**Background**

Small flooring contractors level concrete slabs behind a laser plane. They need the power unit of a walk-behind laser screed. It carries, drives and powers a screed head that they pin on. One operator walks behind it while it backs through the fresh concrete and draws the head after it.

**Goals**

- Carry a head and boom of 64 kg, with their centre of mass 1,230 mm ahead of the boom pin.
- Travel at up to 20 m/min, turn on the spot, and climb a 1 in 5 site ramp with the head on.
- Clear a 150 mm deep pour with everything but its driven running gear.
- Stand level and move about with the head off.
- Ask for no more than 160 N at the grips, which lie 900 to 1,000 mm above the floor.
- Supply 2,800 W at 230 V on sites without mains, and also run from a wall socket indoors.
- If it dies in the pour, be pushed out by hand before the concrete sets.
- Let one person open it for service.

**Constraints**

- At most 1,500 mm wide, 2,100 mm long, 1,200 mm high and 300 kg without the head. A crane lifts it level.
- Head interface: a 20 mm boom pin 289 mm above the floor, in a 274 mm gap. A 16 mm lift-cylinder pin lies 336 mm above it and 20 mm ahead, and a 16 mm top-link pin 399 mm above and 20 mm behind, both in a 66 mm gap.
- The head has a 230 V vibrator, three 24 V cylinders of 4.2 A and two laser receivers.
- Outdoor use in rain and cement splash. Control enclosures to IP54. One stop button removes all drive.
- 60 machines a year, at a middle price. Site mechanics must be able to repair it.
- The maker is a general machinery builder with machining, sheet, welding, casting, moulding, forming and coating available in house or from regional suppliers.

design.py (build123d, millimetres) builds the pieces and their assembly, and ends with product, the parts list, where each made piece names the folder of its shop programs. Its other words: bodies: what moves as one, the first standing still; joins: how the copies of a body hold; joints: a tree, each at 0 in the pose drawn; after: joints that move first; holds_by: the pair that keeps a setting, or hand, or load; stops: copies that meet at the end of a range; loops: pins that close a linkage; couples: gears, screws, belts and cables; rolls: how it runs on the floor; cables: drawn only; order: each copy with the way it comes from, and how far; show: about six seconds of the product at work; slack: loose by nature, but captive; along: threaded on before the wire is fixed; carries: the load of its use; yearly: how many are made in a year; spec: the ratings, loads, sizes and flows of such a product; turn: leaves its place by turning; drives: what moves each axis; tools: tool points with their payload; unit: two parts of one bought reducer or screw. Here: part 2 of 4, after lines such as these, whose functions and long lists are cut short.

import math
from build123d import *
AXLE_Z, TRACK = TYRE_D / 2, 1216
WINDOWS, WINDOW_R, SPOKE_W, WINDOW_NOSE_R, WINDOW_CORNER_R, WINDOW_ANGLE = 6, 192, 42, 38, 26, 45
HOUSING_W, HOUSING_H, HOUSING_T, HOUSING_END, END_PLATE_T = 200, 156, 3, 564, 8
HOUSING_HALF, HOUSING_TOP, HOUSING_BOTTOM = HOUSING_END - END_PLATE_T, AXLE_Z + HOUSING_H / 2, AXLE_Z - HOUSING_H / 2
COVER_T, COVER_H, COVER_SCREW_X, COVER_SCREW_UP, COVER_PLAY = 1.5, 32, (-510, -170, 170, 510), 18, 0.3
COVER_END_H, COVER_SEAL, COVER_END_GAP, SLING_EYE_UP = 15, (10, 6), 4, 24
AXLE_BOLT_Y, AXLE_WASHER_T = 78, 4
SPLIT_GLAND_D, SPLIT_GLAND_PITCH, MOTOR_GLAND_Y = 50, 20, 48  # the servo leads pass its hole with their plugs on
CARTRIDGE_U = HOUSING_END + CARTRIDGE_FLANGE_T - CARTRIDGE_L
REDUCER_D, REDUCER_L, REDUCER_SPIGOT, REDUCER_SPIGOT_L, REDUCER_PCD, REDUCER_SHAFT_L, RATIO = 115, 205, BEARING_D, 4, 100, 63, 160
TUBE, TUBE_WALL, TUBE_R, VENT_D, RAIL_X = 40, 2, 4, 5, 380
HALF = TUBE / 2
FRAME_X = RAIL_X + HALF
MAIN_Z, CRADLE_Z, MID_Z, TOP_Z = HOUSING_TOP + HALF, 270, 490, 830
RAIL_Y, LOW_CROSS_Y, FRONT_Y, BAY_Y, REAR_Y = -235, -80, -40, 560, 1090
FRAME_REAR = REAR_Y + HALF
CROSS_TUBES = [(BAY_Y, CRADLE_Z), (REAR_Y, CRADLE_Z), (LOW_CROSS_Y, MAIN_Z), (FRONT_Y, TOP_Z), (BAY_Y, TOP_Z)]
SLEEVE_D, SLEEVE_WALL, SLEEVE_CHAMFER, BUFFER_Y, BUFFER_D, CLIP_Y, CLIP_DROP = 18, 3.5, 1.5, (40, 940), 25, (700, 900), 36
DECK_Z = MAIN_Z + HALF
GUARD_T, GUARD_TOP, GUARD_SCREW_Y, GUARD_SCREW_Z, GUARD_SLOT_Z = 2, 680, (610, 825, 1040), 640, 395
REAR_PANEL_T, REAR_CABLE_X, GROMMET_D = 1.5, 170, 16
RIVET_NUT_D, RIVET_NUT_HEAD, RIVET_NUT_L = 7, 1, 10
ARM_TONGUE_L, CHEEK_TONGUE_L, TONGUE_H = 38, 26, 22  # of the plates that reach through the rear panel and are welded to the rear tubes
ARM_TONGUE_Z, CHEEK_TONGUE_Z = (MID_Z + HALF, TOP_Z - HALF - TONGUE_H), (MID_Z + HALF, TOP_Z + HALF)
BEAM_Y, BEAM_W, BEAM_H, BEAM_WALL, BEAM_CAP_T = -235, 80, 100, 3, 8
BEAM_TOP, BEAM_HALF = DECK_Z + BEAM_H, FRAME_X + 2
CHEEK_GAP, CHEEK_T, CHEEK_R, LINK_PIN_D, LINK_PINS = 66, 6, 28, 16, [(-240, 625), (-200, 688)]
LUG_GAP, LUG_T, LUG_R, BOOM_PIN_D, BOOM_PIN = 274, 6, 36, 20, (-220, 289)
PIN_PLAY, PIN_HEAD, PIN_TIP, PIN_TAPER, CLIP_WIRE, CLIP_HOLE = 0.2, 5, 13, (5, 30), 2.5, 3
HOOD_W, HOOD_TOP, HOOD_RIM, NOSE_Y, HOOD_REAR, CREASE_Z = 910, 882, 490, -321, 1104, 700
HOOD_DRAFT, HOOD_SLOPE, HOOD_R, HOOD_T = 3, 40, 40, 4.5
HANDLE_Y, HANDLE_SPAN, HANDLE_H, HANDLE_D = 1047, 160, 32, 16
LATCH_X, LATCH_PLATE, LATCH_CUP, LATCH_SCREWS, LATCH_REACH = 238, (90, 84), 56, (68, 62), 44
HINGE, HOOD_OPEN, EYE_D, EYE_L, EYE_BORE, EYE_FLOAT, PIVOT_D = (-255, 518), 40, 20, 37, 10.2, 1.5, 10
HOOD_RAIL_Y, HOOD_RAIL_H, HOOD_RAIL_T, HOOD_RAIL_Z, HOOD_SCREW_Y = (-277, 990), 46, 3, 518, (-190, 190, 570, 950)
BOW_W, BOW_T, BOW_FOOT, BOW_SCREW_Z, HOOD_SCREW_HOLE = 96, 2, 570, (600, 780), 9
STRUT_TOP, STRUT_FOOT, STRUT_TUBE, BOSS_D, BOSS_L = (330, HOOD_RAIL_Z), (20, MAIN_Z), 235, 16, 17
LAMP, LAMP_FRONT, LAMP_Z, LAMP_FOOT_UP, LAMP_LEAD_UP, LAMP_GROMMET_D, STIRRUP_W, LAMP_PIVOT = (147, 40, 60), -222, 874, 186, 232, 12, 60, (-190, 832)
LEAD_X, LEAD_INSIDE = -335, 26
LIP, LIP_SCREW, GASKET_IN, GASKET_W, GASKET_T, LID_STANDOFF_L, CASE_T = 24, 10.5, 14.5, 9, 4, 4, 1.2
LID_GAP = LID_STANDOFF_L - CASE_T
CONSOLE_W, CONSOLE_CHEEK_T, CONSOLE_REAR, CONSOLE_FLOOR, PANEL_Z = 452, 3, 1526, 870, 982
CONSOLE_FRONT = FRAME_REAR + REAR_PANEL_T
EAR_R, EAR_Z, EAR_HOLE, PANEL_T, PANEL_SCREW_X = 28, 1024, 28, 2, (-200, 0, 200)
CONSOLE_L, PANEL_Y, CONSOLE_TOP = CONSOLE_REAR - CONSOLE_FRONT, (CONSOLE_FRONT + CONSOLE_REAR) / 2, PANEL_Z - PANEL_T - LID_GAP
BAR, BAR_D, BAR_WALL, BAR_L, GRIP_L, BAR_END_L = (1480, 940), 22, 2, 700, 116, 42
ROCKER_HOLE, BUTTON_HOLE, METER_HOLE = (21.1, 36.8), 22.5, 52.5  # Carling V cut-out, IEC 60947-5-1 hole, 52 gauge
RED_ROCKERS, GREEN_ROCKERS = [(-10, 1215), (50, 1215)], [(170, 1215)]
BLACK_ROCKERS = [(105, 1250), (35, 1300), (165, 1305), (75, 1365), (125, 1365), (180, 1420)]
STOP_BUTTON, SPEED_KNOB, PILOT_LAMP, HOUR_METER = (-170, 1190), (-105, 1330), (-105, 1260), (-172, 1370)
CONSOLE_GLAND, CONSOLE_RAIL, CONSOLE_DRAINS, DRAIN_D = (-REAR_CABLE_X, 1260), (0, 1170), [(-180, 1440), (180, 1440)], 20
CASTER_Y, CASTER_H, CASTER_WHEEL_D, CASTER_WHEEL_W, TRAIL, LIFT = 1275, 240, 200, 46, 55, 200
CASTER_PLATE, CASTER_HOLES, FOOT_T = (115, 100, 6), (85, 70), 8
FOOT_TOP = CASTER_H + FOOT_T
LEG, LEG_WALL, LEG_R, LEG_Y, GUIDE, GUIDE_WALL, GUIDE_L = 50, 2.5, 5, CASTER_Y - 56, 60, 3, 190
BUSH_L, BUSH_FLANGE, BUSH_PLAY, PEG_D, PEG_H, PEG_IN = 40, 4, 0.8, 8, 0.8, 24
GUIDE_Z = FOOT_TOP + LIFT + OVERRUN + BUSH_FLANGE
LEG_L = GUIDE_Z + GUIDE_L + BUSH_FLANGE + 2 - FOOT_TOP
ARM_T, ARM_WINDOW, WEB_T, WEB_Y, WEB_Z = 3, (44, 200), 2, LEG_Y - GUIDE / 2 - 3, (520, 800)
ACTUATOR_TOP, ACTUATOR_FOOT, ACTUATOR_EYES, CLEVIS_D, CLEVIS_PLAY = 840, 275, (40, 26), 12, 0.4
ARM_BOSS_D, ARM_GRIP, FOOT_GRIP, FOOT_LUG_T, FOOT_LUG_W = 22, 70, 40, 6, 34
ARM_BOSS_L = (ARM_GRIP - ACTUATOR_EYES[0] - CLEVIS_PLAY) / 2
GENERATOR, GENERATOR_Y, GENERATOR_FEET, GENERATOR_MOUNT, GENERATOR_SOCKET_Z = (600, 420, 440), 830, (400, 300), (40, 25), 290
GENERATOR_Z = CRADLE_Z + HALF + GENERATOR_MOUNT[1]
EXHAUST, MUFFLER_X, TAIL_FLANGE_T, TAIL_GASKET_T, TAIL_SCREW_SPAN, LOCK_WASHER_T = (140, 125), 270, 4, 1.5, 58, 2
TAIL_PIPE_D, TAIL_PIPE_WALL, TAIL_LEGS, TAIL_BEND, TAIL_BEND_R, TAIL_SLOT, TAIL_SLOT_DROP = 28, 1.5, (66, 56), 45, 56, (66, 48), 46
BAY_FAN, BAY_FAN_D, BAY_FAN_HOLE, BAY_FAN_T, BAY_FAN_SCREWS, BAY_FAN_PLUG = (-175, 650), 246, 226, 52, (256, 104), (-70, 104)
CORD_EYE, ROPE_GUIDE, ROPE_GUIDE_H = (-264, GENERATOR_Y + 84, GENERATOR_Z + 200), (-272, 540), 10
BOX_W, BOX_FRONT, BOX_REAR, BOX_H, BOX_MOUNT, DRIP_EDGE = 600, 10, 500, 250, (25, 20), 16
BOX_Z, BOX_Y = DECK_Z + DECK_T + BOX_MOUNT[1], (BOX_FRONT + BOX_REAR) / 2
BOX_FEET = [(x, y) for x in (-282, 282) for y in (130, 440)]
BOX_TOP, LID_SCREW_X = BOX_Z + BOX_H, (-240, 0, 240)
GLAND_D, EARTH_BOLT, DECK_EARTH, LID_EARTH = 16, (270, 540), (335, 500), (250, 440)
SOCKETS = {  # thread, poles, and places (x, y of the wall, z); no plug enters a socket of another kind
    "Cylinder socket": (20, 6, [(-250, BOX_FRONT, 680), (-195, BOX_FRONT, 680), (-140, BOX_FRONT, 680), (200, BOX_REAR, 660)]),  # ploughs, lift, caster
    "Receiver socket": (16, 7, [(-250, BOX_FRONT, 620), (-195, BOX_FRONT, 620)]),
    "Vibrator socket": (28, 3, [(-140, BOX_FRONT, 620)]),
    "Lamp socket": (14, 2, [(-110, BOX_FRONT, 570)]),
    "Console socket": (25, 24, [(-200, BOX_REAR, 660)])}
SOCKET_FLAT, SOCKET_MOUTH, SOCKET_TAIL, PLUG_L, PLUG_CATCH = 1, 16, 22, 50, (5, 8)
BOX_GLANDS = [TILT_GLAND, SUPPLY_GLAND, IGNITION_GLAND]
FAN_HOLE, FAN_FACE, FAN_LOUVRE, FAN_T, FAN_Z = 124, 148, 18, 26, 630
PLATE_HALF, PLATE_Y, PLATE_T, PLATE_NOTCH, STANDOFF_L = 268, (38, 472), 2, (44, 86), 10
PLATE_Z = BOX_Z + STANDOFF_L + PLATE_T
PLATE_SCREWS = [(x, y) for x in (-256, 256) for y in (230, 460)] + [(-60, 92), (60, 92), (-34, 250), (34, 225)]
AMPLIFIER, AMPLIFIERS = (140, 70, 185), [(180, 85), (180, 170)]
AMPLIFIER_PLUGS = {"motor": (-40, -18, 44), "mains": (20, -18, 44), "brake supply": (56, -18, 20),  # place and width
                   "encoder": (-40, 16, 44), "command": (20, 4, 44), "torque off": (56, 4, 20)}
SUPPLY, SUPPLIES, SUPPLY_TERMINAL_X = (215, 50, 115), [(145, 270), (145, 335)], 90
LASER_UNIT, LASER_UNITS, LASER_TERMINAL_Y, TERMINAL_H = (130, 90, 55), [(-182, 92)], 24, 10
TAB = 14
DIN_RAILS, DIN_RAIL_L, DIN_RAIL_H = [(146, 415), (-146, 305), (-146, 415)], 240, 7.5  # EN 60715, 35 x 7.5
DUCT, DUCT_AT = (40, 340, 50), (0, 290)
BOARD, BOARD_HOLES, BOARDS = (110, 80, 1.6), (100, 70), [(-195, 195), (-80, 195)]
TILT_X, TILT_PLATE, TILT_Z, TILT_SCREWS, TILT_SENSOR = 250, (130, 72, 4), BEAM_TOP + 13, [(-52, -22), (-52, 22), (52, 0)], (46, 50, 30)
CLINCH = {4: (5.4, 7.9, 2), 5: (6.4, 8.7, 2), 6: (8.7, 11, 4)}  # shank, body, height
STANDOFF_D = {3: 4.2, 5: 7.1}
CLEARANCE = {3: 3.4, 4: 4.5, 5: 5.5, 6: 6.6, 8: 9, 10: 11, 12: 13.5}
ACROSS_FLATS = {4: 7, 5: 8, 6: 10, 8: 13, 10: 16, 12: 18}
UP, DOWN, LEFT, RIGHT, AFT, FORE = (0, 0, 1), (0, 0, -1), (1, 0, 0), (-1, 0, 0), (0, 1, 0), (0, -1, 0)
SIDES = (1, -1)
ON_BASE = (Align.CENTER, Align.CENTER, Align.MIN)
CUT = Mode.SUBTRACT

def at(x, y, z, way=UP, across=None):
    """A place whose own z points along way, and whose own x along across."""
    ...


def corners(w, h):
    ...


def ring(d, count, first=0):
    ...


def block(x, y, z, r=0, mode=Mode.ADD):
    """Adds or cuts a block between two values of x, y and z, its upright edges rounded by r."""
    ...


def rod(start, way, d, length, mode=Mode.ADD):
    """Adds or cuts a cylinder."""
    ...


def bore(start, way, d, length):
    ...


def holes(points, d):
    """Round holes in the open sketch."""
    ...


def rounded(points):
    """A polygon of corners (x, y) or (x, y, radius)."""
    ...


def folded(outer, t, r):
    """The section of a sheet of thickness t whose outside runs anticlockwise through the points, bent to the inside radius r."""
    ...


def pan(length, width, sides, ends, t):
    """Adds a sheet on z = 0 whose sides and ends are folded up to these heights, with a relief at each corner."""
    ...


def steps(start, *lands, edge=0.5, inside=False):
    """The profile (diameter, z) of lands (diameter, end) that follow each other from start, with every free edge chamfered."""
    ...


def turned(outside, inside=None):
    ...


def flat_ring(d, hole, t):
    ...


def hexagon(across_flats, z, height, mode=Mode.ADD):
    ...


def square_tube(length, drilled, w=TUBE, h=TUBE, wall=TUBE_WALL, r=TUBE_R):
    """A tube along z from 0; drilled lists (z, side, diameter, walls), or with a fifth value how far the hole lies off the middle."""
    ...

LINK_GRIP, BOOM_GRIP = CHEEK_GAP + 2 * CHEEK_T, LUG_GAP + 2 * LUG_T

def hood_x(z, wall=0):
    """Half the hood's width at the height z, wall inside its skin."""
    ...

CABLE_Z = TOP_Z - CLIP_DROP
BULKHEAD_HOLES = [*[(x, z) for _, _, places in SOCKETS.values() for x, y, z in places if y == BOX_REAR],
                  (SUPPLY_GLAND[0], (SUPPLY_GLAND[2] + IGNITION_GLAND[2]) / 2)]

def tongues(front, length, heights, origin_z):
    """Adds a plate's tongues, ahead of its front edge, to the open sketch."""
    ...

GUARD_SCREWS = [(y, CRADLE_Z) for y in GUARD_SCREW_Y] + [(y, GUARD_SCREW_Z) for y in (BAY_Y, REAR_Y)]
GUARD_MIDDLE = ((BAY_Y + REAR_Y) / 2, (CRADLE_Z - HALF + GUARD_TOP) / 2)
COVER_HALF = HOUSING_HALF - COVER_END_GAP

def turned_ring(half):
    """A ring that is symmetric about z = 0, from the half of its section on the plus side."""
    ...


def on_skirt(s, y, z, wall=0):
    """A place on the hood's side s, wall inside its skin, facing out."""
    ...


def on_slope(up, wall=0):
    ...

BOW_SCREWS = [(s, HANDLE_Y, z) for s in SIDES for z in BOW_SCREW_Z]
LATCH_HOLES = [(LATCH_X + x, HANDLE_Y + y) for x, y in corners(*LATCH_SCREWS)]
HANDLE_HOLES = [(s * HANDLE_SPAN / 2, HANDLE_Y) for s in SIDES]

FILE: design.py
def make_hood_bow():
    """Stiffens the hood's open end and backs the handle and the latch; its origin is the middle of its top."""
    top = HOOD_TOP - HOOD_T
    foot, shoulder = (hood_x(BOW_FOOT, HOOD_T), BOW_FOOT - top), (hood_x(top, HOOD_T), 0)
    with BuildPart() as part:
        extrude(Plane.XZ * folded([foot, shoulder, (-shoulder[0], 0), (-foot[0], foot[1])], BOW_T, HOOD_R - HOOD_T - BOW_T), BOW_W / 2, both=True)
        for place in (Pos(0, -HANDLE_Y, -top) * on_skirt(*screw, HOOD_T) for screw in BOW_SCREWS):
            bore(place.position, -place.z_axis.direction, CLINCH[5][0], 2 * BOW_T)
        for points, d in ((LATCH_HOLES, CLINCH[5][0]), (HANDLE_HOLES, CLEARANCE[6]), ([(LATCH_X, HANDLE_Y)], LATCH_CUP + 2)):
            for x, y in points:
                bore((x, y - HANDLE_Y, 0), DOWN, d, BOW_T)
    return part.part


EYE_OUT, EYE_IN = steps(0, (EYE_D, EYE_L)), steps(0, (EYE_BORE, EYE_L), inside=True)
BOSS_OUT, BOSS_IN = steps(0, (BOSS_D, BOSS_L)), [(6, 0), (6, BOSS_L)]


def make_hinge_eye():
    return turned(EYE_OUT, EYE_IN)


def make_strut_boss():
    return turned(BOSS_OUT, BOSS_IN)


def strut_length(opening):
    arm = Vector(STRUT_TOP) - Vector(HINGE)
    return (Vector(HINGE) + arm.rotate(Axis.Z, opening) - Vector(STRUT_FOOT)).length


def strut_eye(z):
    rod((-5.5, 0, z), LEFT, 18, 11)
    bore((-6, 0, z), LEFT, 8, 12)


def make_gas_spring_tube():
    with BuildPart() as part:
        add(turned(steps(8, (8, 20), (18, STRUT_TUBE), edge=1)))
        bore((0, 0, 26), UP, 15.1, STRUT_TUBE - 32)
        bore((0, 0, 26), UP, 8.1, STRUT_TUBE)
        strut_eye(0)
    return part.part


def make_gas_spring_rod(locking=False):
    """The locking one carries a stay tube, which springs in front of the pressure tube's end when the rod is fully out."""
    foot, out = strut_length(0), strut_length(HOOD_OPEN)
    piston = STRUT_TUBE - 6 - (out - foot)
    with BuildPart() as part:
        add(turned([(15, piston - 8), (15, piston), (8, piston), (8, foot - 8)]))
        if locking:
            mouth = STRUT_TUBE + 2 - (out - foot)
            add(turned([(22, mouth), (22, foot - 14)], [(20, mouth), (20, foot - 20), (0, foot - 20), (0, foot - 14)]))
        strut_eye(foot)
    return part.part


def make_hood_handle():
    x = HANDLE_SPAN / 2
    with BuildPart() as part:
        with BuildLine(Plane.XZ):
            FilletPolyline((-x, 0), (-x, HANDLE_H), (x, HANDLE_H), (x, 0), radius=HANDLE_D)
        with BuildSketch(Plane((-x, 0, 0))):
            Circle(HANDLE_D / 2)
        sweep()
        for s in SIDES:
            rod((s * x, 0, 0), UP, HANDLE_D + 8, 12)
            bore((s * x, 0, 0), UP, 6, 14)
    return part.part


LATCH_DROP = HOOD_TOP - TOP_Z + HALF + 0.05


def make_latch_housing():
    with BuildPart() as part:
        with BuildSketch():
            RectangleRounded(*LATCH_PLATE, 8)
            holes(corners(*LATCH_SCREWS), CLEARANCE[5])
        extrude(amount=4)
        add(turned([(20, 4 - LATCH_DROP), (20, -22), (LATCH_CUP, -22), (LATCH_CUP, 0)]))
        bore((0, 0, 4), DOWN, LATCH_CUP - 6, 22)
        block((4, 18), (-18, -4), (-18, -12))  # stops the wing at both ends of its quarter turn
        bore((0, 0, -18), UP, 22.2, 6)
        bore((0, 0, 0), DOWN, 10.1, LATCH_DROP)
    return part.part


def make_latch_cam():
    with BuildPart() as part:
        add(turned([(16, -LATCH_DROP), (16, 3.9 - LATCH_DROP), (10, 3.9 - LATCH_DROP), (10, -17.9), (22, -17.9), (22, -12)]))
        block((-21, 21), (-4, 4), (-16, 3), r=3)
        with BuildSketch(Plane.XY.offset(-LATCH_DROP)):
            with Locations((0, LATCH_REACH / 2 - 4)):
                SlotOverall(LATCH_REACH + 8, 16, rotation=90)
        extrude(amount=-4)
    return part.part


LAMP_LUG = (0, LAMP_PIVOT[0] - LAMP_FRONT, LAMP_PIVOT[1] - LAMP_Z)


def make_lamp_housing():
    """Finned casting; its origin is the middle of its face."""
    w, depth, h = LAMP
    with BuildPart() as part:
        with BuildSketch(Plane.XZ):
            RectangleRounded(w, h, 6)
        extrude(amount=-depth + 14)
        for k in range(-6, 7):
            block((k * 11 - 2, k * 11 + 2), (4, depth), (4 - h / 2, h / 2 + 3))
        block((-12, 12), (depth - 16, depth + 8), (-12, 16))
        block((3 - STIRRUP_W / 2, STIRRUP_W / 2 - 3), (LAMP_LUG[1] - 9, LAMP_LUG[1] + 9), (LAMP_LUG[2], 6 - h / 2))
        rod((3 - STIRRUP_W / 2, *LAMP_LUG[1:]), LEFT, 18, STIRRUP_W - 6)
        bore((-STIRRUP_W / 2, *LAMP_LUG[1:]), LEFT, CLEARANCE[6], STIRRUP_W)
        with BuildSketch(Plane.XZ):
            RectangleRounded(w - 16, h - 14, 3)
        extrude(amount=-16, mode=CUT)
    return part.part


def make_lamp_reflector():
    with BuildPart() as part:
        with BuildSketch(Plane.XZ.offset(-3)):
            RectangleRounded(LAMP[0] - 16, LAMP[2] - 14, 3)
        extrude(amount=-13)
        with Locations(Plane.XZ.offset(-3)), GridLocations(25.5, 24, 5, 2):
            Cone(4, 11, 9, align=(Align.CENTER, Align.CENTER, Align.MAX), mode=CUT)
    return part.part


def make_lamp_lens():
    with BuildPart() as part:
        with BuildSketch(Plane.XZ.offset(-1)):
            RectangleRounded(LAMP[0] - 16, LAMP[2] - 14, 3)
        extrude(amount=-2)
    return part.part


def make_lamp_stirrup():
    """Its origin is the bolt on the hood's slope."""
    _, y, z = (on_slope(LAMP_FOOT_UP).inverse() * Pos(0, *LAMP_PIVOT)).position
    w = STIRRUP_W / 2
    with BuildPart() as part:
        with BuildSketch(Plane.YZ):
            add(rounded([(-16, 0), (16, 0), (16, 4), (y + 9, z + 4, 4), (y, z + 10, 6), (y - 12, z + 3, 6), (-16, 4)]))
            holes([(y, z)], CLEARANCE[6])
        extrude(amount=w, both=True)
        block((3 - w, w - 3), (-40, 40), (3, 60), mode=CUT)
        bore((0, 0, 0), UP, CLEARANCE[8], 3)
    return part.part


def make_lead_holder():
    eye = LEAD_INSIDE - HOOD_T
    with BuildPart() as part:
        block((-12.5, 12.5), (-12.5, 12.5), (0, 2), r=2)
        block((-4, 4), (-3, 3), (2, eye))
        rod((-4, 0, eye), LEFT, 11, 8)
        bore((-4, 0, eye), LEFT, 6.5, 8)
    return part.part


# ---------------------------------------------------------------- console


def make_console_cheek():
    """With a lifting eye; its origin is the tray's lower front edge."""
    length, top, ear, low = CONSOLE_L + 6, PANEL_Z - CONSOLE_FLOOR + 4, EAR_Z - CONSOLE_FLOOR, MID_Z - HALF - CONSOLE_FLOOR
    with BuildPart() as part:
        with BuildSketch():
            add(rounded([(0, low), (30, low, 10), (95, -6, 50), (length, -6, 10), (length, top, 10), (2 * EAR_R, top, 12),
                         (2 * EAR_R, ear + EAR_R, EAR_R - 1), (0, ear + EAR_R, EAR_R - 1)]))
            tongues(0, CHEEK_TONGUE_L, CHEEK_TONGUE_Z, CONSOLE_FLOOR)
            holes([(EAR_R, ear)], EAR_HOLE)
            holes([(BAR[0] - CONSOLE_FRONT, BAR[1] - CONSOLE_FLOOR)], BAR_D + 0.4)
        extrude(amount=CONSOLE_CHEEK_T)
    return part.part


def lid_screws(width, depth, middle, columns):
    """Places along the front and rear lips, and then in the middle of each side's."""
    return [(x, middle + s * (depth / 2 - LIP_SCREW)) for x in columns for s in SIDES] + [(s * (width / 2 - LIP_SCREW), middle) for s in SIDES]


def make_gasket(width, depth):
    with BuildPart() as part:
        with BuildSketch():
            Rectangle(width - 2 * GASKET_IN, depth - 2 * GASKET_IN)
            offset(amount=-GASKET_W, mode=CUT)
        extrude(amount=GASKET_T)
    return part.part


CONSOLE_RAIL_SCREWS = [(CONSOLE_RAIL[0] + s * (DIN_RAIL_L / 2 - 8), CONSOLE_RAIL[1]) for s in SIDES]
PANEL_SCREWS = lid_screws(CONSOLE_W, CONSOLE_L, PANEL_Y, PANEL_SCREW_X)


def make_console_tray():
    length, h = CONSOLE_L, CONSOLE_TOP - CONSOLE_FLOOR
    with BuildPart() as part:
        extrude(Plane.YZ * folded([(LIP, h), (0, h), (0, 0), (length, 0), (length, h), (length - LIP, h)], CASE_T, CASE_T), CONSOLE_W / 2, both=True)
        for x, y in PANEL_SCREWS[:-2]:
            bore((x, y - CONSOLE_FRONT, h), DOWN, STANDOFF_D[5], CASE_T)
        for (x, y), d in [(CONSOLE_GLAND, GLAND_D + 0.4), *[(p, CLINCH[4][0]) for p in CONSOLE_RAIL_SCREWS], *[(p, DRAIN_D + 0.4) for p in CONSOLE_DRAINS]]:
            bore((x, y - CONSOLE_FRONT, 0), UP, d, CASE_T)
    return part.part


def make_drain_plug():
    """Lets water out of the console, but no dust in; the labyrinth inside is left out."""
    return turned([(DRAIN_D, -8), (DRAIN_D, 0), (28, 0), (28, 8), (24, 10)])


def make_console_ledge():
    """Carries the gasket along a cheek, from lip to lip; its origin is its screw."""
    with BuildPart() as part:
        block((LIP_SCREW - LIP, LIP_SCREW), (LIP - CONSOLE_L / 2, CONSOLE_L / 2 - LIP), (0, CASE_T))
        bore((0, 0, 0), UP, STANDOFF_D[5], CASE_T)
    return part.part


def make_console_panel():
    with BuildPart() as part:
        with BuildSketch():
            RectangleRounded(CONSOLE_W - 2, CONSOLE_L, 3)
            with Locations((0, -PANEL_Y)):
                holes(PANEL_SCREWS, CLEARANCE[5] + 0.3)
                holes([STOP_BUTTON, SPEED_KNOB, PILOT_LAMP], BUTTON_HOLE)
                holes([HOUR_METER], METER_HOLE)
                with Locations(*RED_ROCKERS, *GREEN_ROCKERS, *BLACK_ROCKERS):
                    Rectangle(*ROCKER_HOLE, mode=CUT)
        extrude(amount=PANEL_T)
    return part.part


def make_handlebar():
    return flat_ring(BAR_D, BAR_D - 2 * BAR_WALL, BAR_L)


def make_grip():
    ribs = [point for z in range(12, GRIP_L - 12, 8) for point in ((30, z), (32, z + 2), (32, z + 5), (30, z + 7))]
    return turned([(38, 0), (38, 4), (30, 7), *ribs, (32, GRIP_L - 6), (32, GRIP_L)], [(BAR_D - 0.8, 0), (BAR_D - 0.8, GRIP_L)])


def make_bar_end():
    return turned(steps(-29, (16, -25), (8, -5), (BAR_D - 2 * BAR_WALL - 0.6, 0), (28, BAR_END_L - 10), (24, BAR_END_L), edge=1.5))


def make_bar_end_sleeve():
    """Swells in the tube as the bar end's screw draws it short."""
    d = BAR_D - 2 * BAR_WALL + 1
    return turned([(14, -25), (d, -22), (d, -8), (14, -5)], [(8, -25), (8, -5)])


def make_rocker_switch():
    w, h = ROCKER_HOLE[0] / 2 - 0.1, ROCKER_HOLE[1] / 2 - 0.1
    with BuildPart() as part:
        block((-13, 13), (-25, 25), (0, 3), r=2)
        extrude(Plane.YZ * rounded([(-23, 3), (23, 3), (23, 15, 2), (0, 11, 40), (-23, 9, 2)]), 12, both=True)
        block((-w, w), (-h, h), (-28, 0))
        for s in SIDES:
            extrude(Plane.YZ * rounded([(s * h, -PANEL_T), (s * (h + 0.6), -PANEL_T), (s * h, -PANEL_T - 6)]), 6, both=True)
            block((-3, 3), (s * 8 - 0.4, s * 8 + 0.4), (-37, -28))
    return part.part


def make_stop_button():
    return turned([(21, -48), (21, -14), (22, -14), (22, 0), (30, 0), (30, 8), (18, 8), (18, 14), (40, 16), (40, 24), (34, 28), (18, 30)])


def make_speed_knob():
    return turned([(21, -36), (21, -14), (22, -14), (22, 0), (34, 0), (34, 4), (24, 6), (22, 34), (18, 36)])


def make_pilot_lamp():
    return turned([(21, -40), (21, -14), (22, -14), (22, 0), (30, 0), (30, 6), (26, 12), (16, 15)])


def make_hour_meter():
    r = METER_HOLE / 2 - 0.1
    with BuildPart() as part:
        add(turned([(2 * r, -40), (2 * r, 0), (60, 0), (60, 6), (56, 9), (50, 9), (50, 7)]))
        for s in SIDES:
            extrude(Plane.YZ * rounded([(s * (r - 1), -PANEL_T), (s * (r + 0.6), -PANEL_T), (s * (r - 1), -PANEL_T - 10)]), 2, both=True)
    return part.part


# ---------------------------------------------------------------- caster


def make_caster_arm():
    """Its origin is the actuator's pin."""
    front, low, top = CONSOLE_FRONT + 1 - CASTER_Y, MID_Z - HALF - ACTUATOR_TOP, 20
    rear, knee = LEG_Y + GUIDE / 2 - 2 * GUIDE_WALL - CASTER_Y, GUIDE_Z + GUIDE_L - ACTUATOR_TOP
    with BuildPart() as part:
        with BuildSketch():
            add(rounded([(front, low), (rear, low, 8), (rear, knee, 40), (24, -40, 30), (24, top, 18), (front, top)]))
            tongues(front, ARM_TONGUE_L, ARM_TONGUE_Z, ACTUATOR_TOP)
            with Locations(((front + WEB_Y - CASTER_Y) / 2, sum(WEB_Z) / 2 - ACTUATOR_TOP)):
                RectangleRounded(*ARM_WINDOW, 16, mode=CUT)
            holes([(0, 0)], ARM_BOSS_D + 0.3)
        extrude(amount=ARM_T)
    return part.part


def make_caster_web():
    """Ties both arms into a box against side knocks, with its flanges in line with their tongues; its origin is the foot of its rear face."""
    h, front = WEB_Z[1] - WEB_Z[0], CONSOLE_FRONT + 2 - WEB_Y
    with BuildPart() as part:
        extrude(Plane.YZ * folded([(front, 0), (0, 0), (0, h), (front, h)], WEB_T, WEB_T), GUIDE / 2, both=True)
    return part.part


ARM_BOSS_OUT, ARM_BOSS_IN = steps(0, (ARM_BOSS_D, ARM_BOSS_L), edge=1), steps(0, (CLEVIS_D + 0.5, ARM_BOSS_L), inside=True)


def make_arm_boss():
    return turned(ARM_BOSS_OUT, ARM_BOSS_IN)


def make_guide_tube():
    """Welded between both arms, so that a side load bends neither; the holes take the bushes' pegs."""
    return square_tube(GUIDE_L, [(z, FORE, PEG_D + 0.5, 2) for z in (PEG_IN, GUIDE_L - PEG_IN)], GUIDE, GUIDE, GUIDE_WALL, 2 * GUIDE_WALL)


def make_guide_bush():
    """Its flange scrapes the leg; the ribs that take up the raw bore's scatter are drawn plain."""
    seat, inside = GUIDE / 2 - GUIDE_WALL, (LEG + BUSH_PLAY) / 2
    with BuildPart() as part:
        block((-seat, seat), (-seat, seat), (BUSH_FLANGE - BUSH_L, 0), r=GUIDE_WALL)
        block((1 - GUIDE / 2, GUIDE / 2 - 1), (1 - GUIDE / 2, GUIDE / 2 - 1), (0, BUSH_FLANGE), r=2 * GUIDE_WALL)
        rod((0, -seat - PEG_H, -PEG_IN), AFT, PEG_D, 2 * (seat + PEG_H))
        block((-inside, inside), (-inside, inside), (-BUSH_L, BUSH_FLANGE), r=LEG_R, mode=CUT)
    return part.part


def make_caster_leg():
    return square_tube(LEG_L, [], LEG, LEG, LEG_WALL, LEG_R)


def make_caster_foot():
    """Its origin is on the swivel's axis; the leg drains through it."""
    w, depth, leg = CASTER_PLATE[0] / 2, CASTER_PLATE[1] / 2, LEG_Y - CASTER_Y
    half = [(LEG / 2 + 8, leg - LEG / 2 - 8, 10), (w, -depth, 12), (w, depth, 12)]
    with BuildPart() as part:
        with BuildSketch():
            add(rounded(half + [(-x, *rest) for x, *rest in half[::-1]]))
            holes([(0, leg - 10)], 12)
            holes(corners(*CASTER_HOLES), CLEARANCE[10])
        extrude(amount=FOOT_T)
    return part.part


def make_foot_lug():
    w, low = FOOT_LUG_W / 2, FOOT_TOP - ACTUATOR_FOOT
    with BuildPart() as part:
        with BuildSketch():
            add(rounded([(-w, low), (w, low), (w, w, w - 1), (-w, w, w - 1)]))
            holes([(0, 0)], CLEVIS_D + 0.5)
        extrude(amount=FOOT_LUG_T)
    return part.part


def actuator_eye(z, d, width):
    add(at(-width / 2, 0, z, LEFT) * turned(steps(0, (d, width), edge=0.8)))
    bore((-width / 2, 0, z), LEFT, CLEVIS_D + 0.1, width)


def make_lift_actuator():
    """Gearbox, motor and outer tube; its origin is its upper pin."""
    with BuildPart() as part:
        block((-20, 20), (-22, 68), (-64, -16), r=12)
        block((-14, 14), (-12, 12), (-18, 0))
        actuator_eye(0, 26, ACTUATOR_EYES[0])
        add(turned(steps(-335, (39, -315), (36, -60), edge=1)))
        add(Pos(0, 46, 0) * turned(steps(-180, (38, -60), edge=3)))
        bore((0, 0, -335), UP, 24.1, 35)
        bore((0, 0, -300), UP, 30.1, 10 + LIFT)
    return part.part


def make_actuator_rod():
    eye = ACTUATOR_FOOT - ACTUATOR_TOP
    with BuildPart() as part:
        add(turned(steps(eye + 8, (24, -300), (30, -290), edge=1)))
        actuator_eye(eye, 30, ACTUATOR_EYES[1])
    return part.part


def make_caster_plate():
    with BuildPart() as part:
        with BuildSketch():
            RectangleRounded(*CASTER_PLATE[:2], 10)
            holes(corners(*CASTER_HOLES), CLEARANCE[10])
        extrude(amount=-CASTER_PLATE[2])
        add(turned([(44, -24), (44, -20), (30, -20), (30, -14), (76, -14), (76, -CASTER_PLATE[2])]))
    return part.part


CASTER_AXLE = (TRAIL, CASTER_WHEEL_D / 2 - CASTER_H)


def make_caster_fork():
    (y, z), w = CASTER_AXLE, CASTER_WHEEL_W / 2 + 3
    with BuildPart() as part:
        with BuildSketch(Plane.YZ):
            add(rounded([(-38, -14.05), (-38, -34, 10), (y - 14, z - 20, 14), (y + 22, z - 14, 14), (42, -14.05)]))
        extrude(amount=w + 5, both=True)
        block((-w, w), (-60, 100), (z - 30, -19.95), mode=CUT)
        bore((0, 0, -10), DOWN, 30.1, 12)
        rod((-w - 5, y, z), LEFT, 20, 2 * w + 10)
        for s in SIDES:
            rod((s * (w + 5), y, z), (s, 0, 0), 22, 8)
    return part.part


def make_caster_wheel():
    w, hub = CASTER_WHEEL_W / 2, CASTER_WHEEL_W / 2 + 2.9
    return turned_ring([(CASTER_WHEEL_D, w - 7), (CASTER_WHEEL_D - 8, w), (160, w), (152, 6), (54, 6), (48, hub), (20.1, hub)])


# ---------------------------------------------------------------- generator


def make_generator_cradle():
    w, depth, h = GENERATOR
    with BuildPart() as part:
        for s in SIDES:
            with BuildLine(Plane((0, s * (depth / 2 - 12), h / 2 - 8), LEFT, FORE)) as loop:
                FilletPolyline(*[(i * (w / 2 - 12), j * (h / 2 - 20)) for i, j in ((-1, -1), (1, -1), (1, 1), (-1, 1))], radius=55, close=True)
            path = loop.wire()
            sweep(Face(Wire.make_circle(11, Plane(path @ 0, z_dir=path % 0))), path)
            block((s * GENERATOR_FEET[0] / 2 - 22, s * GENERATOR_FEET[0] / 2 + 22), (12 - depth / 2, depth / 2 - 12), (0, 25))
        for x, y in corners(*GENERATOR_FEET):
            bore((x, y, 0), UP, 8, 25)
        block((-w / 2 + 12, w / 2 - 12), (2 - depth / 2, 50 - depth / 2), (235, 345))  # panel with voltmeter, protectors, 12 V outlet and two sockets
        block((-150, -100), (-depth / 2 - 6, 2 - depth / 2), (285, 330))
        for x in (-60, 0):
            rod((x, 2 - depth / 2, GENERATOR_SOCKET_Z), FORE, 46, 12 if x else 40)
        for x in (70, 110):
            rod((x, 2 - depth / 2, GENERATOR_SOCKET_Z), FORE, 16, 10)
    return part.part


def make_generator_engine():
    """Engine with pull start, alternator and muffler."""
    crank = 150
    with BuildPart() as part:
        block((-222, -40), (-95, 85), (25, 225), r=18)
        add(at(-215, 0, crank, RIGHT) * turned([(240, 0), (240, 40), (215, 56), (170, 56), (160, 80), (70, 84)]))
        for y, z in ring(118, 12):
            bore((-300, y, crank + z), LEFT, 18, 12)
        rod(Vector(CORD_EYE) - (0, GENERATOR_Y, GENERATOR_Z), FORE, 14, 24)  # the pull start is bolted on with its eyelet aft
        block((-190, -90), (60, 170), (150, 270))
        for k in range(6):
            block((-205, -75), (90 + 12 * k, 94 + 12 * k), (135, 285))
        block((-275, -205), (95, 180), (235, 300), r=14)
        add(at(-42, 0, crank - 20, LEFT) * turned([(190, 0), (190, 50), (160, 52), (160, 210), (176, 210), (176, 250), (140, 272)]))
        block((178, 222), (-60, 60), (25, 70))
        block((40, MUFFLER_X), (EXHAUST[0] - 45, EXHAUST[0] + 42), (EXHAUST[1] - 45, EXHAUST[1] + 150), r=8)
        rod((-95, EXHAUST[0], 230), LEFT, 30, 140)
        bore((MUFFLER_X, *EXHAUST), RIGHT, TAIL_PIPE_D - 2 * TAIL_PIPE_WALL, 60)
        for s in SIDES:
            bore((MUFFLER_X, EXHAUST[0] + s * TAIL_SCREW_SPAN / 2, EXHAUST[1]), RIGHT, 6, 16)
    return part.part


def make_generator_tank():
    w, depth, h = GENERATOR
    with BuildPart() as part:
        block((50 - w / 2, w / 2 - 50), (52 - depth / 2, depth / 2 - 40), (305, h - 12), r=45)
        fillet(part.faces().sort_by(Axis.Z)[-1].edges(), 25)
        block((80 - w / 2, w / 2 - 80), (23 - depth / 2, depth / 2 - 23), (h - 30, h - 26))
        rod((0, 0, h - 12), UP, 70, 22)
    return part.part


def make_rope_guide():
    """Its mouth is flared, so that the cord runs out at any angle."""
    h = ROPE_GUIDE_H
    return turned([(GLAND_D, -10), (GLAND_D, 0), (28, 0), (28, h - 2), (25, h)], [(12, -10), (9, -7), (9, h - 7), (11, h - 3.5), (15, h - 1), (21, h)])


def make_starter_grip():
    """The pull start's spring draws its nose into the rope guide's mouth, until its skirt lies on the rim."""
    with BuildPart() as part:
        add(turned([(6, -12), (7.5, -10), (7.5, 0), (24, 0), (24, 3), (15, 10), (18, 34)]))
        add(at(0, -45, 42, AFT) * turned(steps(0, (22, 90), edge=4)))
        bore((0, 0, -12), UP, 4.5, 65)
        bore((0, 0, 53), DOWN, 10, 13)  # takes the cord's knot
    return part.part


def make_bay_fan():
    """Shroud, plug, motor and blades between two finger guards; z = 0 is its inlet."""
    guard_t, motor = 3, 90
    with BuildPart() as part:
        with BuildSketch():
            Circle(BAY_FAN_D / 2)
            with Locations(*corners(*BAY_FAN_SCREWS)):
                Circle(9)
            with GridLocations(1, BAY_FAN_SCREWS[1], 1, 2):
                Rectangle(BAY_FAN_SCREWS[0], 18)
            holes(corners(*BAY_FAN_SCREWS), 5)
        extrude(amount=12)
        rod((0, 0, 0), UP, BAY_FAN_D, BAY_FAN_T)
        rod((*BAY_FAN_PLUG, BAY_FAN_T - 24), UP, 14, 30)
        bore((0, 0, 0), UP, BAY_FAN_HOLE, BAY_FAN_T)
        rod((0, 0, 0), UP, motor, BAY_FAN_T)
        with BuildSketch(Plane.XY.offset(14)):
            with PolarLocations(76, 7):
                Rectangle(68, 6, rotation=15)
        extrude(amount=BAY_FAN_T - 28)
        with BuildSketch(Plane.XY, Plane.XY.offset(BAY_FAN_T - guard_t)):
            for d in range(BAY_FAN_HOLE - 16, motor + 8, -21):
                Circle(d / 2)
                Circle(d / 2 - 2.5, mode=CUT)
            with PolarLocations(0, 2, angular_range=180):
                Rectangle(BAY_FAN_HOLE + 2, 4)
        extrude(amount=guard_t)
    return part.part


def make_rubber_mount(size, thread, studs):
    return turned([(thread, -studs[0]), (thread, 0), (size[0], 0), (size[0], 3), (size[0] - 4, size[1] / 2), (size[0], size[1] - 3), (size[0], size[1]),
                   (thread, size[1]), (thread, size[1] + studs[1])])


# ---------------------------------------------------------------- control box


LID_SCREWS = lid_screws(BOX_W + 2 * CASE_T, BOX_REAR - BOX_FRONT, BOX_Y, LID_SCREW_X)


def on_box(x, y, z):
    """A place on the box's front or rear wall, facing out."""
    return at(x, y, z, FORE if y == BOX_FRONT else AFT)


def make_control_box():
    """Floor, front and rear wall; its origin is the middle of its underside. A flat in each socket's hole keeps the socket from turning."""
    y, origin = (BOX_REAR - BOX_FRONT) / 2, Pos(0, -BOX_Y, -BOX_Z)
    with BuildPart() as part:
        extrude(Plane.YZ * folded([(LIP - y, BOX_H), (-y, BOX_H), (-y, 0), (y, 0), (y, BOX_H), (y - LIP, BOX_H)], CASE_T, CASE_T), BOX_W / 2, both=True)
        for points, d in ((BOX_FEET, CLINCH[6][0]), (PLATE_SCREWS, STANDOFF_D[5]), ([(0, MOTOR_GLAND_Y)], SPLIT_GLAND_D + 0.4)):
            for u, v in points:
                bore((u, v - BOX_Y, 0), UP, d, CASE_T)
        for u, v in LID_SCREWS[:-2]:
            bore((u, v - BOX_Y, BOX_H), DOWN, STANDOFF_D[5], CASE_T)
        for places, d, flat in [*[(places, d + 0.4, SOCKET_FLAT) for d, _, places in SOCKETS.values()], (BOX_GLANDS, GLAND_D + 0.4, 0),
                                ([(EARTH_BOLT[0], BOX_REAR, EARTH_BOLT[1])], CLEARANCE[6], 0)]:
            with BuildSketch(*[Plane(origin * on_box(*place)) for place in places]):
                Circle(d / 2)
                if flat:
                    split(bisect_by=Plane.YZ.offset(d / 2 - flat), keep=Keep.BOTTOM)
            extrude(amount=-CASE_T, mode=CUT)
    return part.part


def make_box_end_wall():
    """With a lip for the lid's gasket; its origin is the middle of the fan's hole, on its inside."""
    t, low, top, lip = CASE_T, BOX_Z - FAN_Z, BOX_TOP - FAN_Z, (BOX_REAR - BOX_FRONT) / 2 - LIP
    with BuildPart() as part:
        with BuildSketch():
            with Locations((0, (low + top) / 2)):
                RectangleRounded(BOX_REAR - BOX_FRONT, BOX_H, 2 * t)
            with Locations((0, top)):
                Rectangle(2 * (lip + t), 6 * t, mode=CUT)  # leaves the bend its reliefs, which are welded shut
        extrude(amount=t)
        extrude(Plane.YZ * folded([(top, t - LIP), (top, t), (low, t)], t, t), lip, both=True)
        block((-FAN_HOLE / 2, FAN_HOLE / 2), (-FAN_HOLE / 2, FAN_HOLE / 2), (0, t), mode=CUT)
        bore((0, top, t - LIP_SCREW), FORE, STANDOFF_D[5], t)
    return part.part


def make_box_lid():
    """It lies upside down: z = 0 is its top."""
    over = 2 * (2 * CASE_T + 1)
    with BuildPart() as part:
        pan(BOX_W + 2 * CASE_T + over, BOX_REAR - BOX_FRONT + over, DRIP_EDGE, DRIP_EDGE, CASE_T)
        for (u, v), d in [*[(screw, CLEARANCE[5] + 0.3) for screw in LID_SCREWS], (LID_EARTH, CLEARANCE[6])]:
            bore((u, BOX_Y - v, 0), UP, d, CASE_T)
    return part.part


def tab_screws(size, places):
    return [(x + s * (size[0] + TAB) / 2, y) for x, y in places for s in SIDES]


DUCT_SCREWS = [(DUCT_AT[0], DUCT_AT[1] + s * (DUCT[1] / 2 - 30)) for s in SIDES]
DIN_SCREWS = [(x + s * (DIN_RAIL_L / 2 - 8), y) for x, y in DIN_RAILS for s in SIDES]
UNIT_SCREWS = tab_screws(AMPLIFIER, AMPLIFIERS) + tab_screws(SUPPLY, SUPPLIES) + tab_screws(LASER_UNIT, LASER_UNITS) + DUCT_SCREWS
BOARD_SCREWS = [(x + u, y + v) for x, y in BOARDS for u, v in corners(*BOARD_HOLES)]


def make_mounting_plate():
    (front, rear), (x, y) = PLATE_Y, PLATE_NOTCH
    with BuildPart() as part:
        with BuildSketch():
            with Locations((0, -BOX_Y)):
                add(rounded([(-PLATE_HALF, front, 5), (-x, front, 5), (-x, y, 10), (x, y, 10), (x, front, 5), (PLATE_HALF, front, 5), (PLATE_HALF, rear, 5),
                             (-PLATE_HALF, rear, 5)]))
                holes(PLATE_SCREWS, 6)
                holes(UNIT_SCREWS + DIN_SCREWS, CLINCH[4][0])
                holes(BOARD_SCREWS, STANDOFF_D[3])
        extrude(amount=PLATE_T)
    return part.part


def make_driver_board():
    """Two fused solid-state bridges, pulse-width controlled and limited to 6 A each."""
    with BuildPart() as part:
        with BuildSketch():
            RectangleRounded(*BOARD[:2], 3)
            holes(corners(*BOARD_HOLES), 3.2)
        extrude(amount=BOARD[2])
    return part.part


def unit_on_tabs(size):
    w, depth, h = size
    block((-w / 2, w / 2), (-depth / 2, depth / 2), (0, h), r=2)
    block((-w / 2 - TAB, w / 2 + TAB), (-12, 12), (0, 2), r=3)
    for x, y in tab_screws(size, [(0, 0)]):
        bore((x, y, 0), UP, 5, 2)


def make_servo_amplifier():
    w, depth, h = AMPLIFIER
    with BuildPart() as part:
        unit_on_tabs((w, depth, h - 12))
        for k in range(3):  # heat sink
            block((-w / 2, w / 2), (depth / 2 - 8 - 7 * k, depth / 2 - 4 - 7 * k), (12, h - 40), mode=CUT)
        for x, y, width in AMPLIFIER_PLUGS.values():
            block((x - width / 2, x + width / 2), (y - 7, y + 7), (h - 12, h))
    return part.part


def make_power_supply():
    w, depth, h = SUPPLY
    with BuildPart() as part:
        unit_on_tabs(SUPPLY)
        for k in range(-5, 6):
            block((k * 12 - 2, k * 12 + 2), (-depth / 2 + 8, depth / 2 - 8), (h - 2, h), mode=CUT)
        for s in SIDES:  # mains and 24 V terminals
            block((s * SUPPLY_TERMINAL_X - 10, s * SUPPLY_TERMINAL_X + 10), (-18, 18), (h, h + TERMINAL_H))
    return part.part


def make_laser_controller():
    w, depth, h = LASER_UNIT
    with BuildPart() as part:
        unit_on_tabs(LASER_UNIT)
        for s in SIDES:
            block((-56, 56), (s * LASER_TERMINAL_Y - 8, s * LASER_TERMINAL_Y + 8), (h, h + TERMINAL_H))
    return part.part


def make_tilt_sensor():
    with BuildPart() as part:
        unit_on_tabs(TILT_SENSOR)
        rod((0, TILT_SENSOR[1] / 2, TILT_SENSOR[2] / 2), AFT, 14, 12)
    return part.part


def make_tilt_plate():
    with BuildPart() as part:
        with BuildSketch():
            RectangleRounded(*TILT_PLATE[:2], 6)
            holes(TILT_SCREWS, 6)
            holes(tab_screws(TILT_SENSOR, [(0, 0)]), 4)
        extrude(amount=TILT_PLATE[2])
    return part.part


def make_din_rail():
    half = [(13.5, 0), (13.5, DIN_RAIL_H - 1), (17.5, DIN_RAIL_H - 1), (17.5, DIN_RAIL_H), (12.5, DIN_RAIL_H), (12.5, 1)]
    with BuildPart() as part:
        extrude(Plane.YZ * rounded(half + [(-y, z) for y, z in half[::-1]]), DIN_RAIL_L / 2, both=True)
        for s in SIDES:
            bore((s * (DIN_RAIL_L / 2 - 8), 0, 0), UP, 5, 1)
    return part.part


def make_din_unit(width, depth, shoulder, height, poles):
    """A unit that clips on the rail, whose top is z = 0, with a row of screw terminals on each shoulder."""
    half = [(17.5, 0), (17.5, -1), (16.9, -1), (17.5, -3), (20, -3), (20, 0), (depth / 2, 0), (depth / 2, shoulder), (depth / 4, shoulder), (depth / 4, height)]
    with BuildPart() as part:
        extrude(Plane.YZ * rounded(half + [(-y, z) for y, z in half[::-1]]), width / 2, both=True)
        with Locations((0, 0, shoulder)), GridLocations(width / poles, 3 * depth / 4, poles, 2):
            Cylinder(2, 6, mode=CUT)
    return part.part


def make_cable_duct():
    w, length, h = DUCT
    with BuildPart() as part:
        block((-w / 2, w / 2), (-length / 2, length / 2), (0, h))
        block((2 - w / 2, w / 2 - 2), (-length / 2, length / 2), (2, h), mode=CUT)
        with Locations((0, 0, 12)), GridLocations(1, 20, 1, int(length / 20) - 1):
            Box(w, 8, h, align=ON_BASE, mode=CUT)
        for x, y in DUCT_SCREWS:
            bore((0, y - DUCT_AT[1], 0), UP, 5, 2)
    return part.part


def make_filter_fan():
    """Louvre, filter mat and fan in one frame, which snaps into the wall; z = 0 is the wall's outside."""
    face, body, mat = FAN_FACE / 2, FAN_HOLE / 2 - 0.2, 6
    with BuildPart() as part:
        block((-face, face), (-face, face), (0, FAN_LOUVRE), r=6)
        block((-body, body), (-body, body), (-CASE_T - FAN_T, 0), r=3)
        for y in range(-54, 55, 12):  # the slats shed water outward
            extrude(Plane.YZ * rounded([(y - 8, FAN_LOUVRE), (y + 1, FAN_LOUVRE), (y + 9, mat), (y, mat)]), body - 4, both=True, mode=CUT)
        with BuildSketch(Plane.XY.offset(-CASE_T - FAN_T)):
            for d in range(FAN_HOLE - 8, 50, -18):  # finger guard
                Circle(d / 2)
                Circle(d / 2 - 7, mode=CUT)
            with PolarLocations(0, 2, angular_range=180):
                Rectangle(FAN_HOLE, 3, mode=CUT)
        extrude(amount=FAN_T, mode=CUT)
        for s in SIDES:
            extrude(Plane.YZ * rounded([(s * body, -CASE_T), (s * (body + 0.8), -CASE_T), (s * body, -CASE_T - 6)]), 20, both=True)
    return part.part

def make_socket(d, poles):
    mouth = d - 4
    with BuildPart() as part:
        add(turned([(d - 3, -SOCKET_TAIL), (d - 3, -12), (d, -12), (d, 0), (d + 10, 0), (d + 10, 3), (d, 3), (d, SOCKET_MOUTH), (mouth, SOCKET_MOUTH), (mouth, 6)]))
        add(Pos(0, 0, PLUG_CATCH[0]) * flat_ring(d + 1, d - 1, PLUG_CATCH[1] - PLUG_CATCH[0]), mode=CUT)
        block((d / 2 - SOCKET_FLAT, d), (-d, d), (-12, 0), mode=CUT)
        block((-1, 1), (mouth / 2 - 1.2, mouth / 2 + 1), (6, SOCKET_MOUTH - 1))  # key
        inner = poles // 3 if poles > 12 else 0
        for x, y in ring(0.6 * mouth, poles - inner) + ring(0.3 * mouth, inner):
            bore((x, y, 6), DOWN, min(mouth / poles, 4), 4)
    return part.part


def make_plug(d):
    """Shell and locking sleeve, which clicks into the socket's groove; the insert is left out."""
    low, high = PLUG_CATCH
    return turned([(d + 7, 4), (d + 7, 20), (d + 2, 22), (d + 2, PLUG_L - 8), (12, PLUG_L)],
                  [(d, 4), (d, low), (d - 1, high), (d, high), (d, SOCKET_MOUTH), (0, SOCKET_MOUTH), (0, PLUG_L)])


# ---------------------------------------------------------------- small standard parts


def shank(d, length):
    return [(d - 1.2 if d > 4 else 0.77 * d, -length), (d, min(0.6, 0.12 * d) - length), (d, 0)]


def make_cap_screw(d, length):
    head = {4: 7, 5: 8.5, 6: 10, 8: 13, 10: 16}[d]
    with BuildPart() as part:
        add(turned([*shank(d, length), (head, 0), (head, 0.9 * d), (head - 0.18 * d, d)]))
        hexagon(0.78 * d, d, -0.55 * d, CUT)
    return part.part


def make_button_screw(d, length):
    head, h = {4: 7.6, 5: 9.5, 6: 10.5}[d], 0.55 * d
    with BuildPart() as part:
        add(turned([*shank(d, length), (head, 0), (head, 0.15 * h), (0.9 * head, 0.4 * h), (0.7 * head, 0.75 * h), (0.46 * head, h)]))
        hexagon(0.6 * d, h, -0.6 * h, CUT)
    return part.part


def make_pan_screw(d, length):
    head, h = {3: (5.6, 2.4), 4: (8, 3.1)}[d]
    return turned([*shank(d, length), (head, 0), (head, 0.45 * h), (0.6 * head, h)])


def make_hex_bolt(d, length):
    with BuildPart() as part:
        add(turned(shank(d, length)))
        hexagon(ACROSS_FLATS[d], 0, {6: 4, 8: 5.3, 10: 6.4, 12: 7.5}[d])
    return part.part


def make_shoulder_screw(d, length, thread, thread_length):
    """ISO 7379; its origin is the shoulder that bears on the work."""
    with BuildPart() as part:
        add(turned([*shank(thread, thread_length), (d - 0.06, 0), (d - 0.06, length), (1.6 * d, length), (1.6 * d, length + 0.7 * d)]))
        hexagon(d / 2, length + 0.7 * d, -0.4 * d, CUT)
    return part.part


NUT_H = {4: (3.2, 5), 6: (5.2, 7), 8: (6.8, 9.2), 10: (8.4, 11.4), 12: (10.8, 14.4)}


def make_nut(d, locking=False):
    with BuildPart() as part:
        hexagon(ACROSS_FLATS[d], 0, NUT_H[d][0])
        if locking:
            add(turned([(0.94 * ACROSS_FLATS[d], NUT_H[d][0]), (0.8 * ACROSS_FLATS[d], NUT_H[d][1])]))
        bore((0, 0, 0), UP, d, NUT_H[d][1])
    return part.part


def make_panel_nut(d):
    with BuildPart() as part:
        hexagon(d + 5, 0, 4)
        bore((0, 0, 0), UP, d, 4)
    return part.part


def make_clinch_nut(d):
    neck, body, h = CLINCH[d]
    return turned([(neck, -0.9), (neck, 0), (body, 0), (body, h)], [(d, -0.9), (d, h)])


def make_rivet_nut():
    return turned([(RIVET_NUT_D, -RIVET_NUT_L), (RIVET_NUT_D, 0), (10, 0), (10, RIVET_NUT_HEAD)], [(5, -RIVET_NUT_L), (5, RIVET_NUT_HEAD)])


def make_gland():
    with BuildPart() as part:
        add(turned([(GLAND_D, -8), (GLAND_D, 0), (17, 0), (17, 7), (21, 7), (21, 17), (15, 22)]))
        hexagon(20, 0, 4)
        bore((0, 0, -8), UP, 10.5, 30)
    return part.part


def make_split_gland():
    """Its halves close round four cables that already have their plugs."""
    d = SPLIT_GLAND_D
    with BuildPart() as part:
        add(turned([(d, -12), (d, 0), (d + 10, 0), (d + 10, 4), (d + 4, 4), (d + 4, 20), (d, 22)]))
        for x, y in corners(SPLIT_GLAND_PITCH, SPLIT_GLAND_PITCH):
            bore((x, y, -12), UP, 8.1 if y > 0 else 6.1, 34)
    return part.part


def make_grommet(d, wall, hole):
    return turned([(d - 1, -wall - 3), (d + 1.2, -wall), (d, -wall), (d, 0), (d + 6, 0), (d + 4, 2.5)], [(hole, -wall - 3), (hole, 2.5)])


def make_r_clip(d):
    r = (d - PIN_PLAY + CLIP_WIRE) / 2
    with BuildPart() as part:
        with BuildLine():
            FilletPolyline((-r - 8, 0), (r + 22, 0), (r + 22, -r / 2 - 9), (r + 9, -r / 2 - 9), (0.92 * r, -r / 2), (0.42 * r, -r), (-0.42 * r, -r),
                           (-0.92 * r, -r / 2), (-r - 7, -r / 2 - 7), radius=2.5)
        with BuildSketch(Plane.YZ.offset(-r - 8)):
            Circle(CLIP_WIRE / 2)
        sweep()
    return part.part


def make_tube_plug():
    inside = TUBE / 2 - TUBE_WALL + 0.02
    with BuildPart() as part:
        block((-HALF, HALF), (-HALF, HALF), (0, 4), r=TUBE_R)
        block((-inside, inside), (-inside, inside), (-14, 0), r=TUBE_R - TUBE_WALL)
        block((2 - inside, inside - 2), (2 - inside, inside - 2), (-14, 0), mode=CUT)
    return part.part


BUFFER_H = HOOD_TOP - HOOD_T - TOP_Z - HALF - RIVET_NUT_HEAD


def make_hood_buffer():
    return turned([(5, -10), (5, 0), (BUFFER_D, 0), (BUFFER_D - 2, BUFFER_H - 2), (BUFFER_D - 6, BUFFER_H)])


def make_cable_clip():
    with BuildPart() as part:
        block((-7, 7), (-CLIP_DROP, 8), (0, 1.5))
        rod((-7, -CLIP_DROP, 8), LEFT, 16, 14)
        bore((-7, -CLIP_DROP, 8), LEFT, 10.5, 14)
        bore((0, 0, 0), UP, CLEARANCE[5], 1.5)
    return part.part


# ---------------------------------------------------------------- where each copy stands; the left one comes first


def both(x, y, z, way=UP, across=None):
    return [at(s * x, y, z, way, across) for s in SIDES]


def outward(x, y, z):
    return [at(s * x, y, z, (s, 0, 0)) for s in SIDES]


def inward(x, y, z):
    return [at(s * x, y, z, (-s, 0, 0)) for s in SIDES]


def plates(x, t, y, z):
    """Two equal upright plates of thickness t, their inner faces at plus and minus x."""
    return [at(u, y, z, LEFT) for u in (x, -x - t)]


def level(points, z, way=UP):
    return [at(x, y, z, way) for x, y in points]


def moved(places, *by):
    return [place * Pos(*by) for place in places]


def behind(places, wall):
    """On the far side of a wall, facing the other way."""
    return [place * Pos(0, 0, -wall) * Rot(180, 0, 0) for place in places]


def on_axle(u, points=((0, 0),), turning=False):
    return [side * Rot(0, 0, s * WINDOW_ANGLE * turning) * Pos(x, y, u) for s, side in zip(SIDES, outward(0, 0, AXLE_Z)) for x, y in points]


STRUT_WAY = tuple((Vector(0, *STRUT_FOOT) - Vector(0, *STRUT_TOP)).normalized())
HOOD_BOSS_X = hood_x(STRUT_TOP[1] + BOSS_D / 2 - 0.5, HOOD_T + HOOD_RAIL_T) - BOSS_L
STRUT_X = (FRAME_X + BOSS_L + HOOD_BOSS_X) / 2
MOTOR_U, TAIL_PIPE = CARTRIDGE_U - REDUCER_L, (MUFFLER_X + TAIL_GASKET_T, GENERATOR_Y + EXHAUST[0], GENERATOR_Z + EXHAUST[1])
LID_Z = BOX_TOP + LID_GAP
RAIL_TOP, TILT_POINTS = PLATE_Z + DIN_RAIL_H, [(TILT_X + x, BEAM_Y + y) for x, y in TILT_SCREWS]
AXLE_BOLTS, CASTER_BOLTS = corners(2 * RAIL_X, 2 * AXLE_BOLT_Y), [(x, CASTER_Y + y) for x, y in corners(*CASTER_HOLES)]
DIN_UNITS = {  # rail, place along it, and width, depth, shoulder, height, poles
    "Residual current breaker": (0, -78, (36, 84, 44, 68, 2)), "Circuit breaker": (0, -40, (36, 84, 44, 68, 2)), "Contactor": (0, 3, (45, 78, 62, 84, 5)),
    "Relay": (0, 56, (54, 78, 26, 64, 6)), "Programmable controller": (1, -21, (130, 90, 62, 80, 16)), "Analogue module": (1, 68, (44, 90, 62, 80, 5)),
    "Terminal strip": (2, 12, (174, 56, 38, 55, 28)), "Safety relay": (2, -90, (22.5, 98, 82, 112, 4))}
CONSOLE_STRIP = (174, 52, 38, 42, 28)  # the same five sizes, of single-deck blocks

AT = {
    "Cradle rail": [at(s * RAIL_X, BAY_Y - HALF, CRADLE_Z, AFT, (s, 0, 0)) for s in SIDES],
    "Main rail": both(RAIL_X, RAIL_Y, MAIN_Z, AFT),
    "Top rail": both(RAIL_X, FRONT_Y - HALF, TOP_Z, AFT),
    "Bay post": [at(s * RAIL_X, y, CRADLE_Z + HALF, UP, (s, 0, 0)) for y in (BAY_Y, REAR_Y) for s in SIDES],
    "Front post": both(RAIL_X, FRONT_Y, DECK_Z, UP, AFT),
    "Cross tube": [at(HALF - RAIL_X, y, z, LEFT) for y, z in CROSS_TUBES],
    "Rear tube": [at(HALF - RAIL_X, REAR_Y, z, LEFT) for z in (MID_Z, TOP_Z)],
    "Nose beam": [at(-BEAM_HALF, BEAM_Y, BEAM_TOP - BEAM_H / 2, LEFT)],
    "Beam cap": plates(BEAM_HALF, BEAM_CAP_T, BEAM_Y, BEAM_TOP - BEAM_H / 2),
    "Rail sleeve": level(AXLE_BOLTS, HOUSING_TOP),
    "Link cheek": plates(CHEEK_GAP / 2, CHEEK_T, BEAM_Y, BEAM_TOP),
    "Boom lug": plates(LUG_GAP / 2, LUG_T, *BOOM_PIN),
    "Link pin": [at(-LINK_GRIP / 2, y, z, RIGHT, DOWN) for y, z in LINK_PINS],
    "Boom pin": [at(-BOOM_GRIP / 2, *BOOM_PIN, RIGHT, UP)],
    "Deck": [Pos(0, 0, DECK_Z)],
    "Generator bearer": both(GENERATOR_FEET[0] / 2, (BAY_Y + REAR_Y) / 2, CRADLE_Z + HALF),
    "Rear panel": [at(0, CONSOLE_FRONT, MID_Z - HALF, FORE)],
    "Bulkhead": [at(0, BAY_Y - HALF, 0, FORE)],
    "Bulkhead grommet": [at(x, BAY_Y - HALF, z, AFT) for x, z in BULKHEAD_HOLES],
    "Muffler guard": plates(FRAME_X + RIVET_NUT_HEAD, GUARD_T, *GUARD_MIDDLE)[:1],
    "Starter guard": plates(FRAME_X + RIVET_NUT_HEAD, GUARD_T, *GUARD_MIDDLE)[1:],
    "Guard screw": [place for y, z in GUARD_SCREWS for place in outward(FRAME_X + RIVET_NUT_HEAD + GUARD_T, y, z)],
    "Tube plug": both(RAIL_X, RAIL_Y, MAIN_Z, FORE) + both(RAIL_X, FRONT_Y - HALF, TOP_Z, FORE) + both(RAIL_X, BAY_Y - HALF, CRADLE_Z, FORE) + both(RAIL_X,
        FRAME_REAR, CRADLE_Z, AFT),
    "Hood buffer": [place for y in BUFFER_Y for place in both(RAIL_X, y, TOP_Z + HALF + RIVET_NUT_HEAD)],
    "Cable clip": [at(s * (RAIL_X - HALF - RIVET_NUT_HEAD), y, TOP_Z, (-s, 0, 0), (0, -s, 0)) for y in CLIP_Y for s in SIDES],
    "Panel grommet": both(REAR_CABLE_X, CONSOLE_FRONT, CABLE_Z, AFT),

    "Axle housing": [Pos(0, 0, AXLE_Z)],
    "Axle end plate": [at(s * HOUSING_HALF, 0, AXLE_Z, (s, 0, 0), (0, s, 0)) for s in SIDES],
    "Axle cover": [Pos(0, 0, HOUSING_BOTTOM)],
    "Axle cover seal": outward(COVER_HALF, 0, HOUSING_BOTTOM + COVER_END_H - COVER_SEAL[0] / 2),
    "Axle cover screw": [at(x, s * HOUSING_W / 2, HOUSING_BOTTOM + COVER_SCREW_UP, (0, s, 0)) for x in COVER_SCREW_X for s in SIDES],
    "Axle bolt": level(AXLE_BOLTS, DECK_Z + AXLE_WASHER_T),
    "Axle washer": level(AXLE_BOLTS, DECK_Z) + level(AXLE_BOLTS, HOUSING_TOP - HOUSING_T, DOWN),
    "Axle nut": level(AXLE_BOLTS, HOUSING_TOP - HOUSING_T - AXLE_WASHER_T, DOWN),
    "Split gland": [Pos(0, MOTOR_GLAND_Y, z) for z in (HOUSING_TOP, BOX_Z + CASE_T)],
    "Bearing cartridge": on_axle(CARTRIDGE_U),
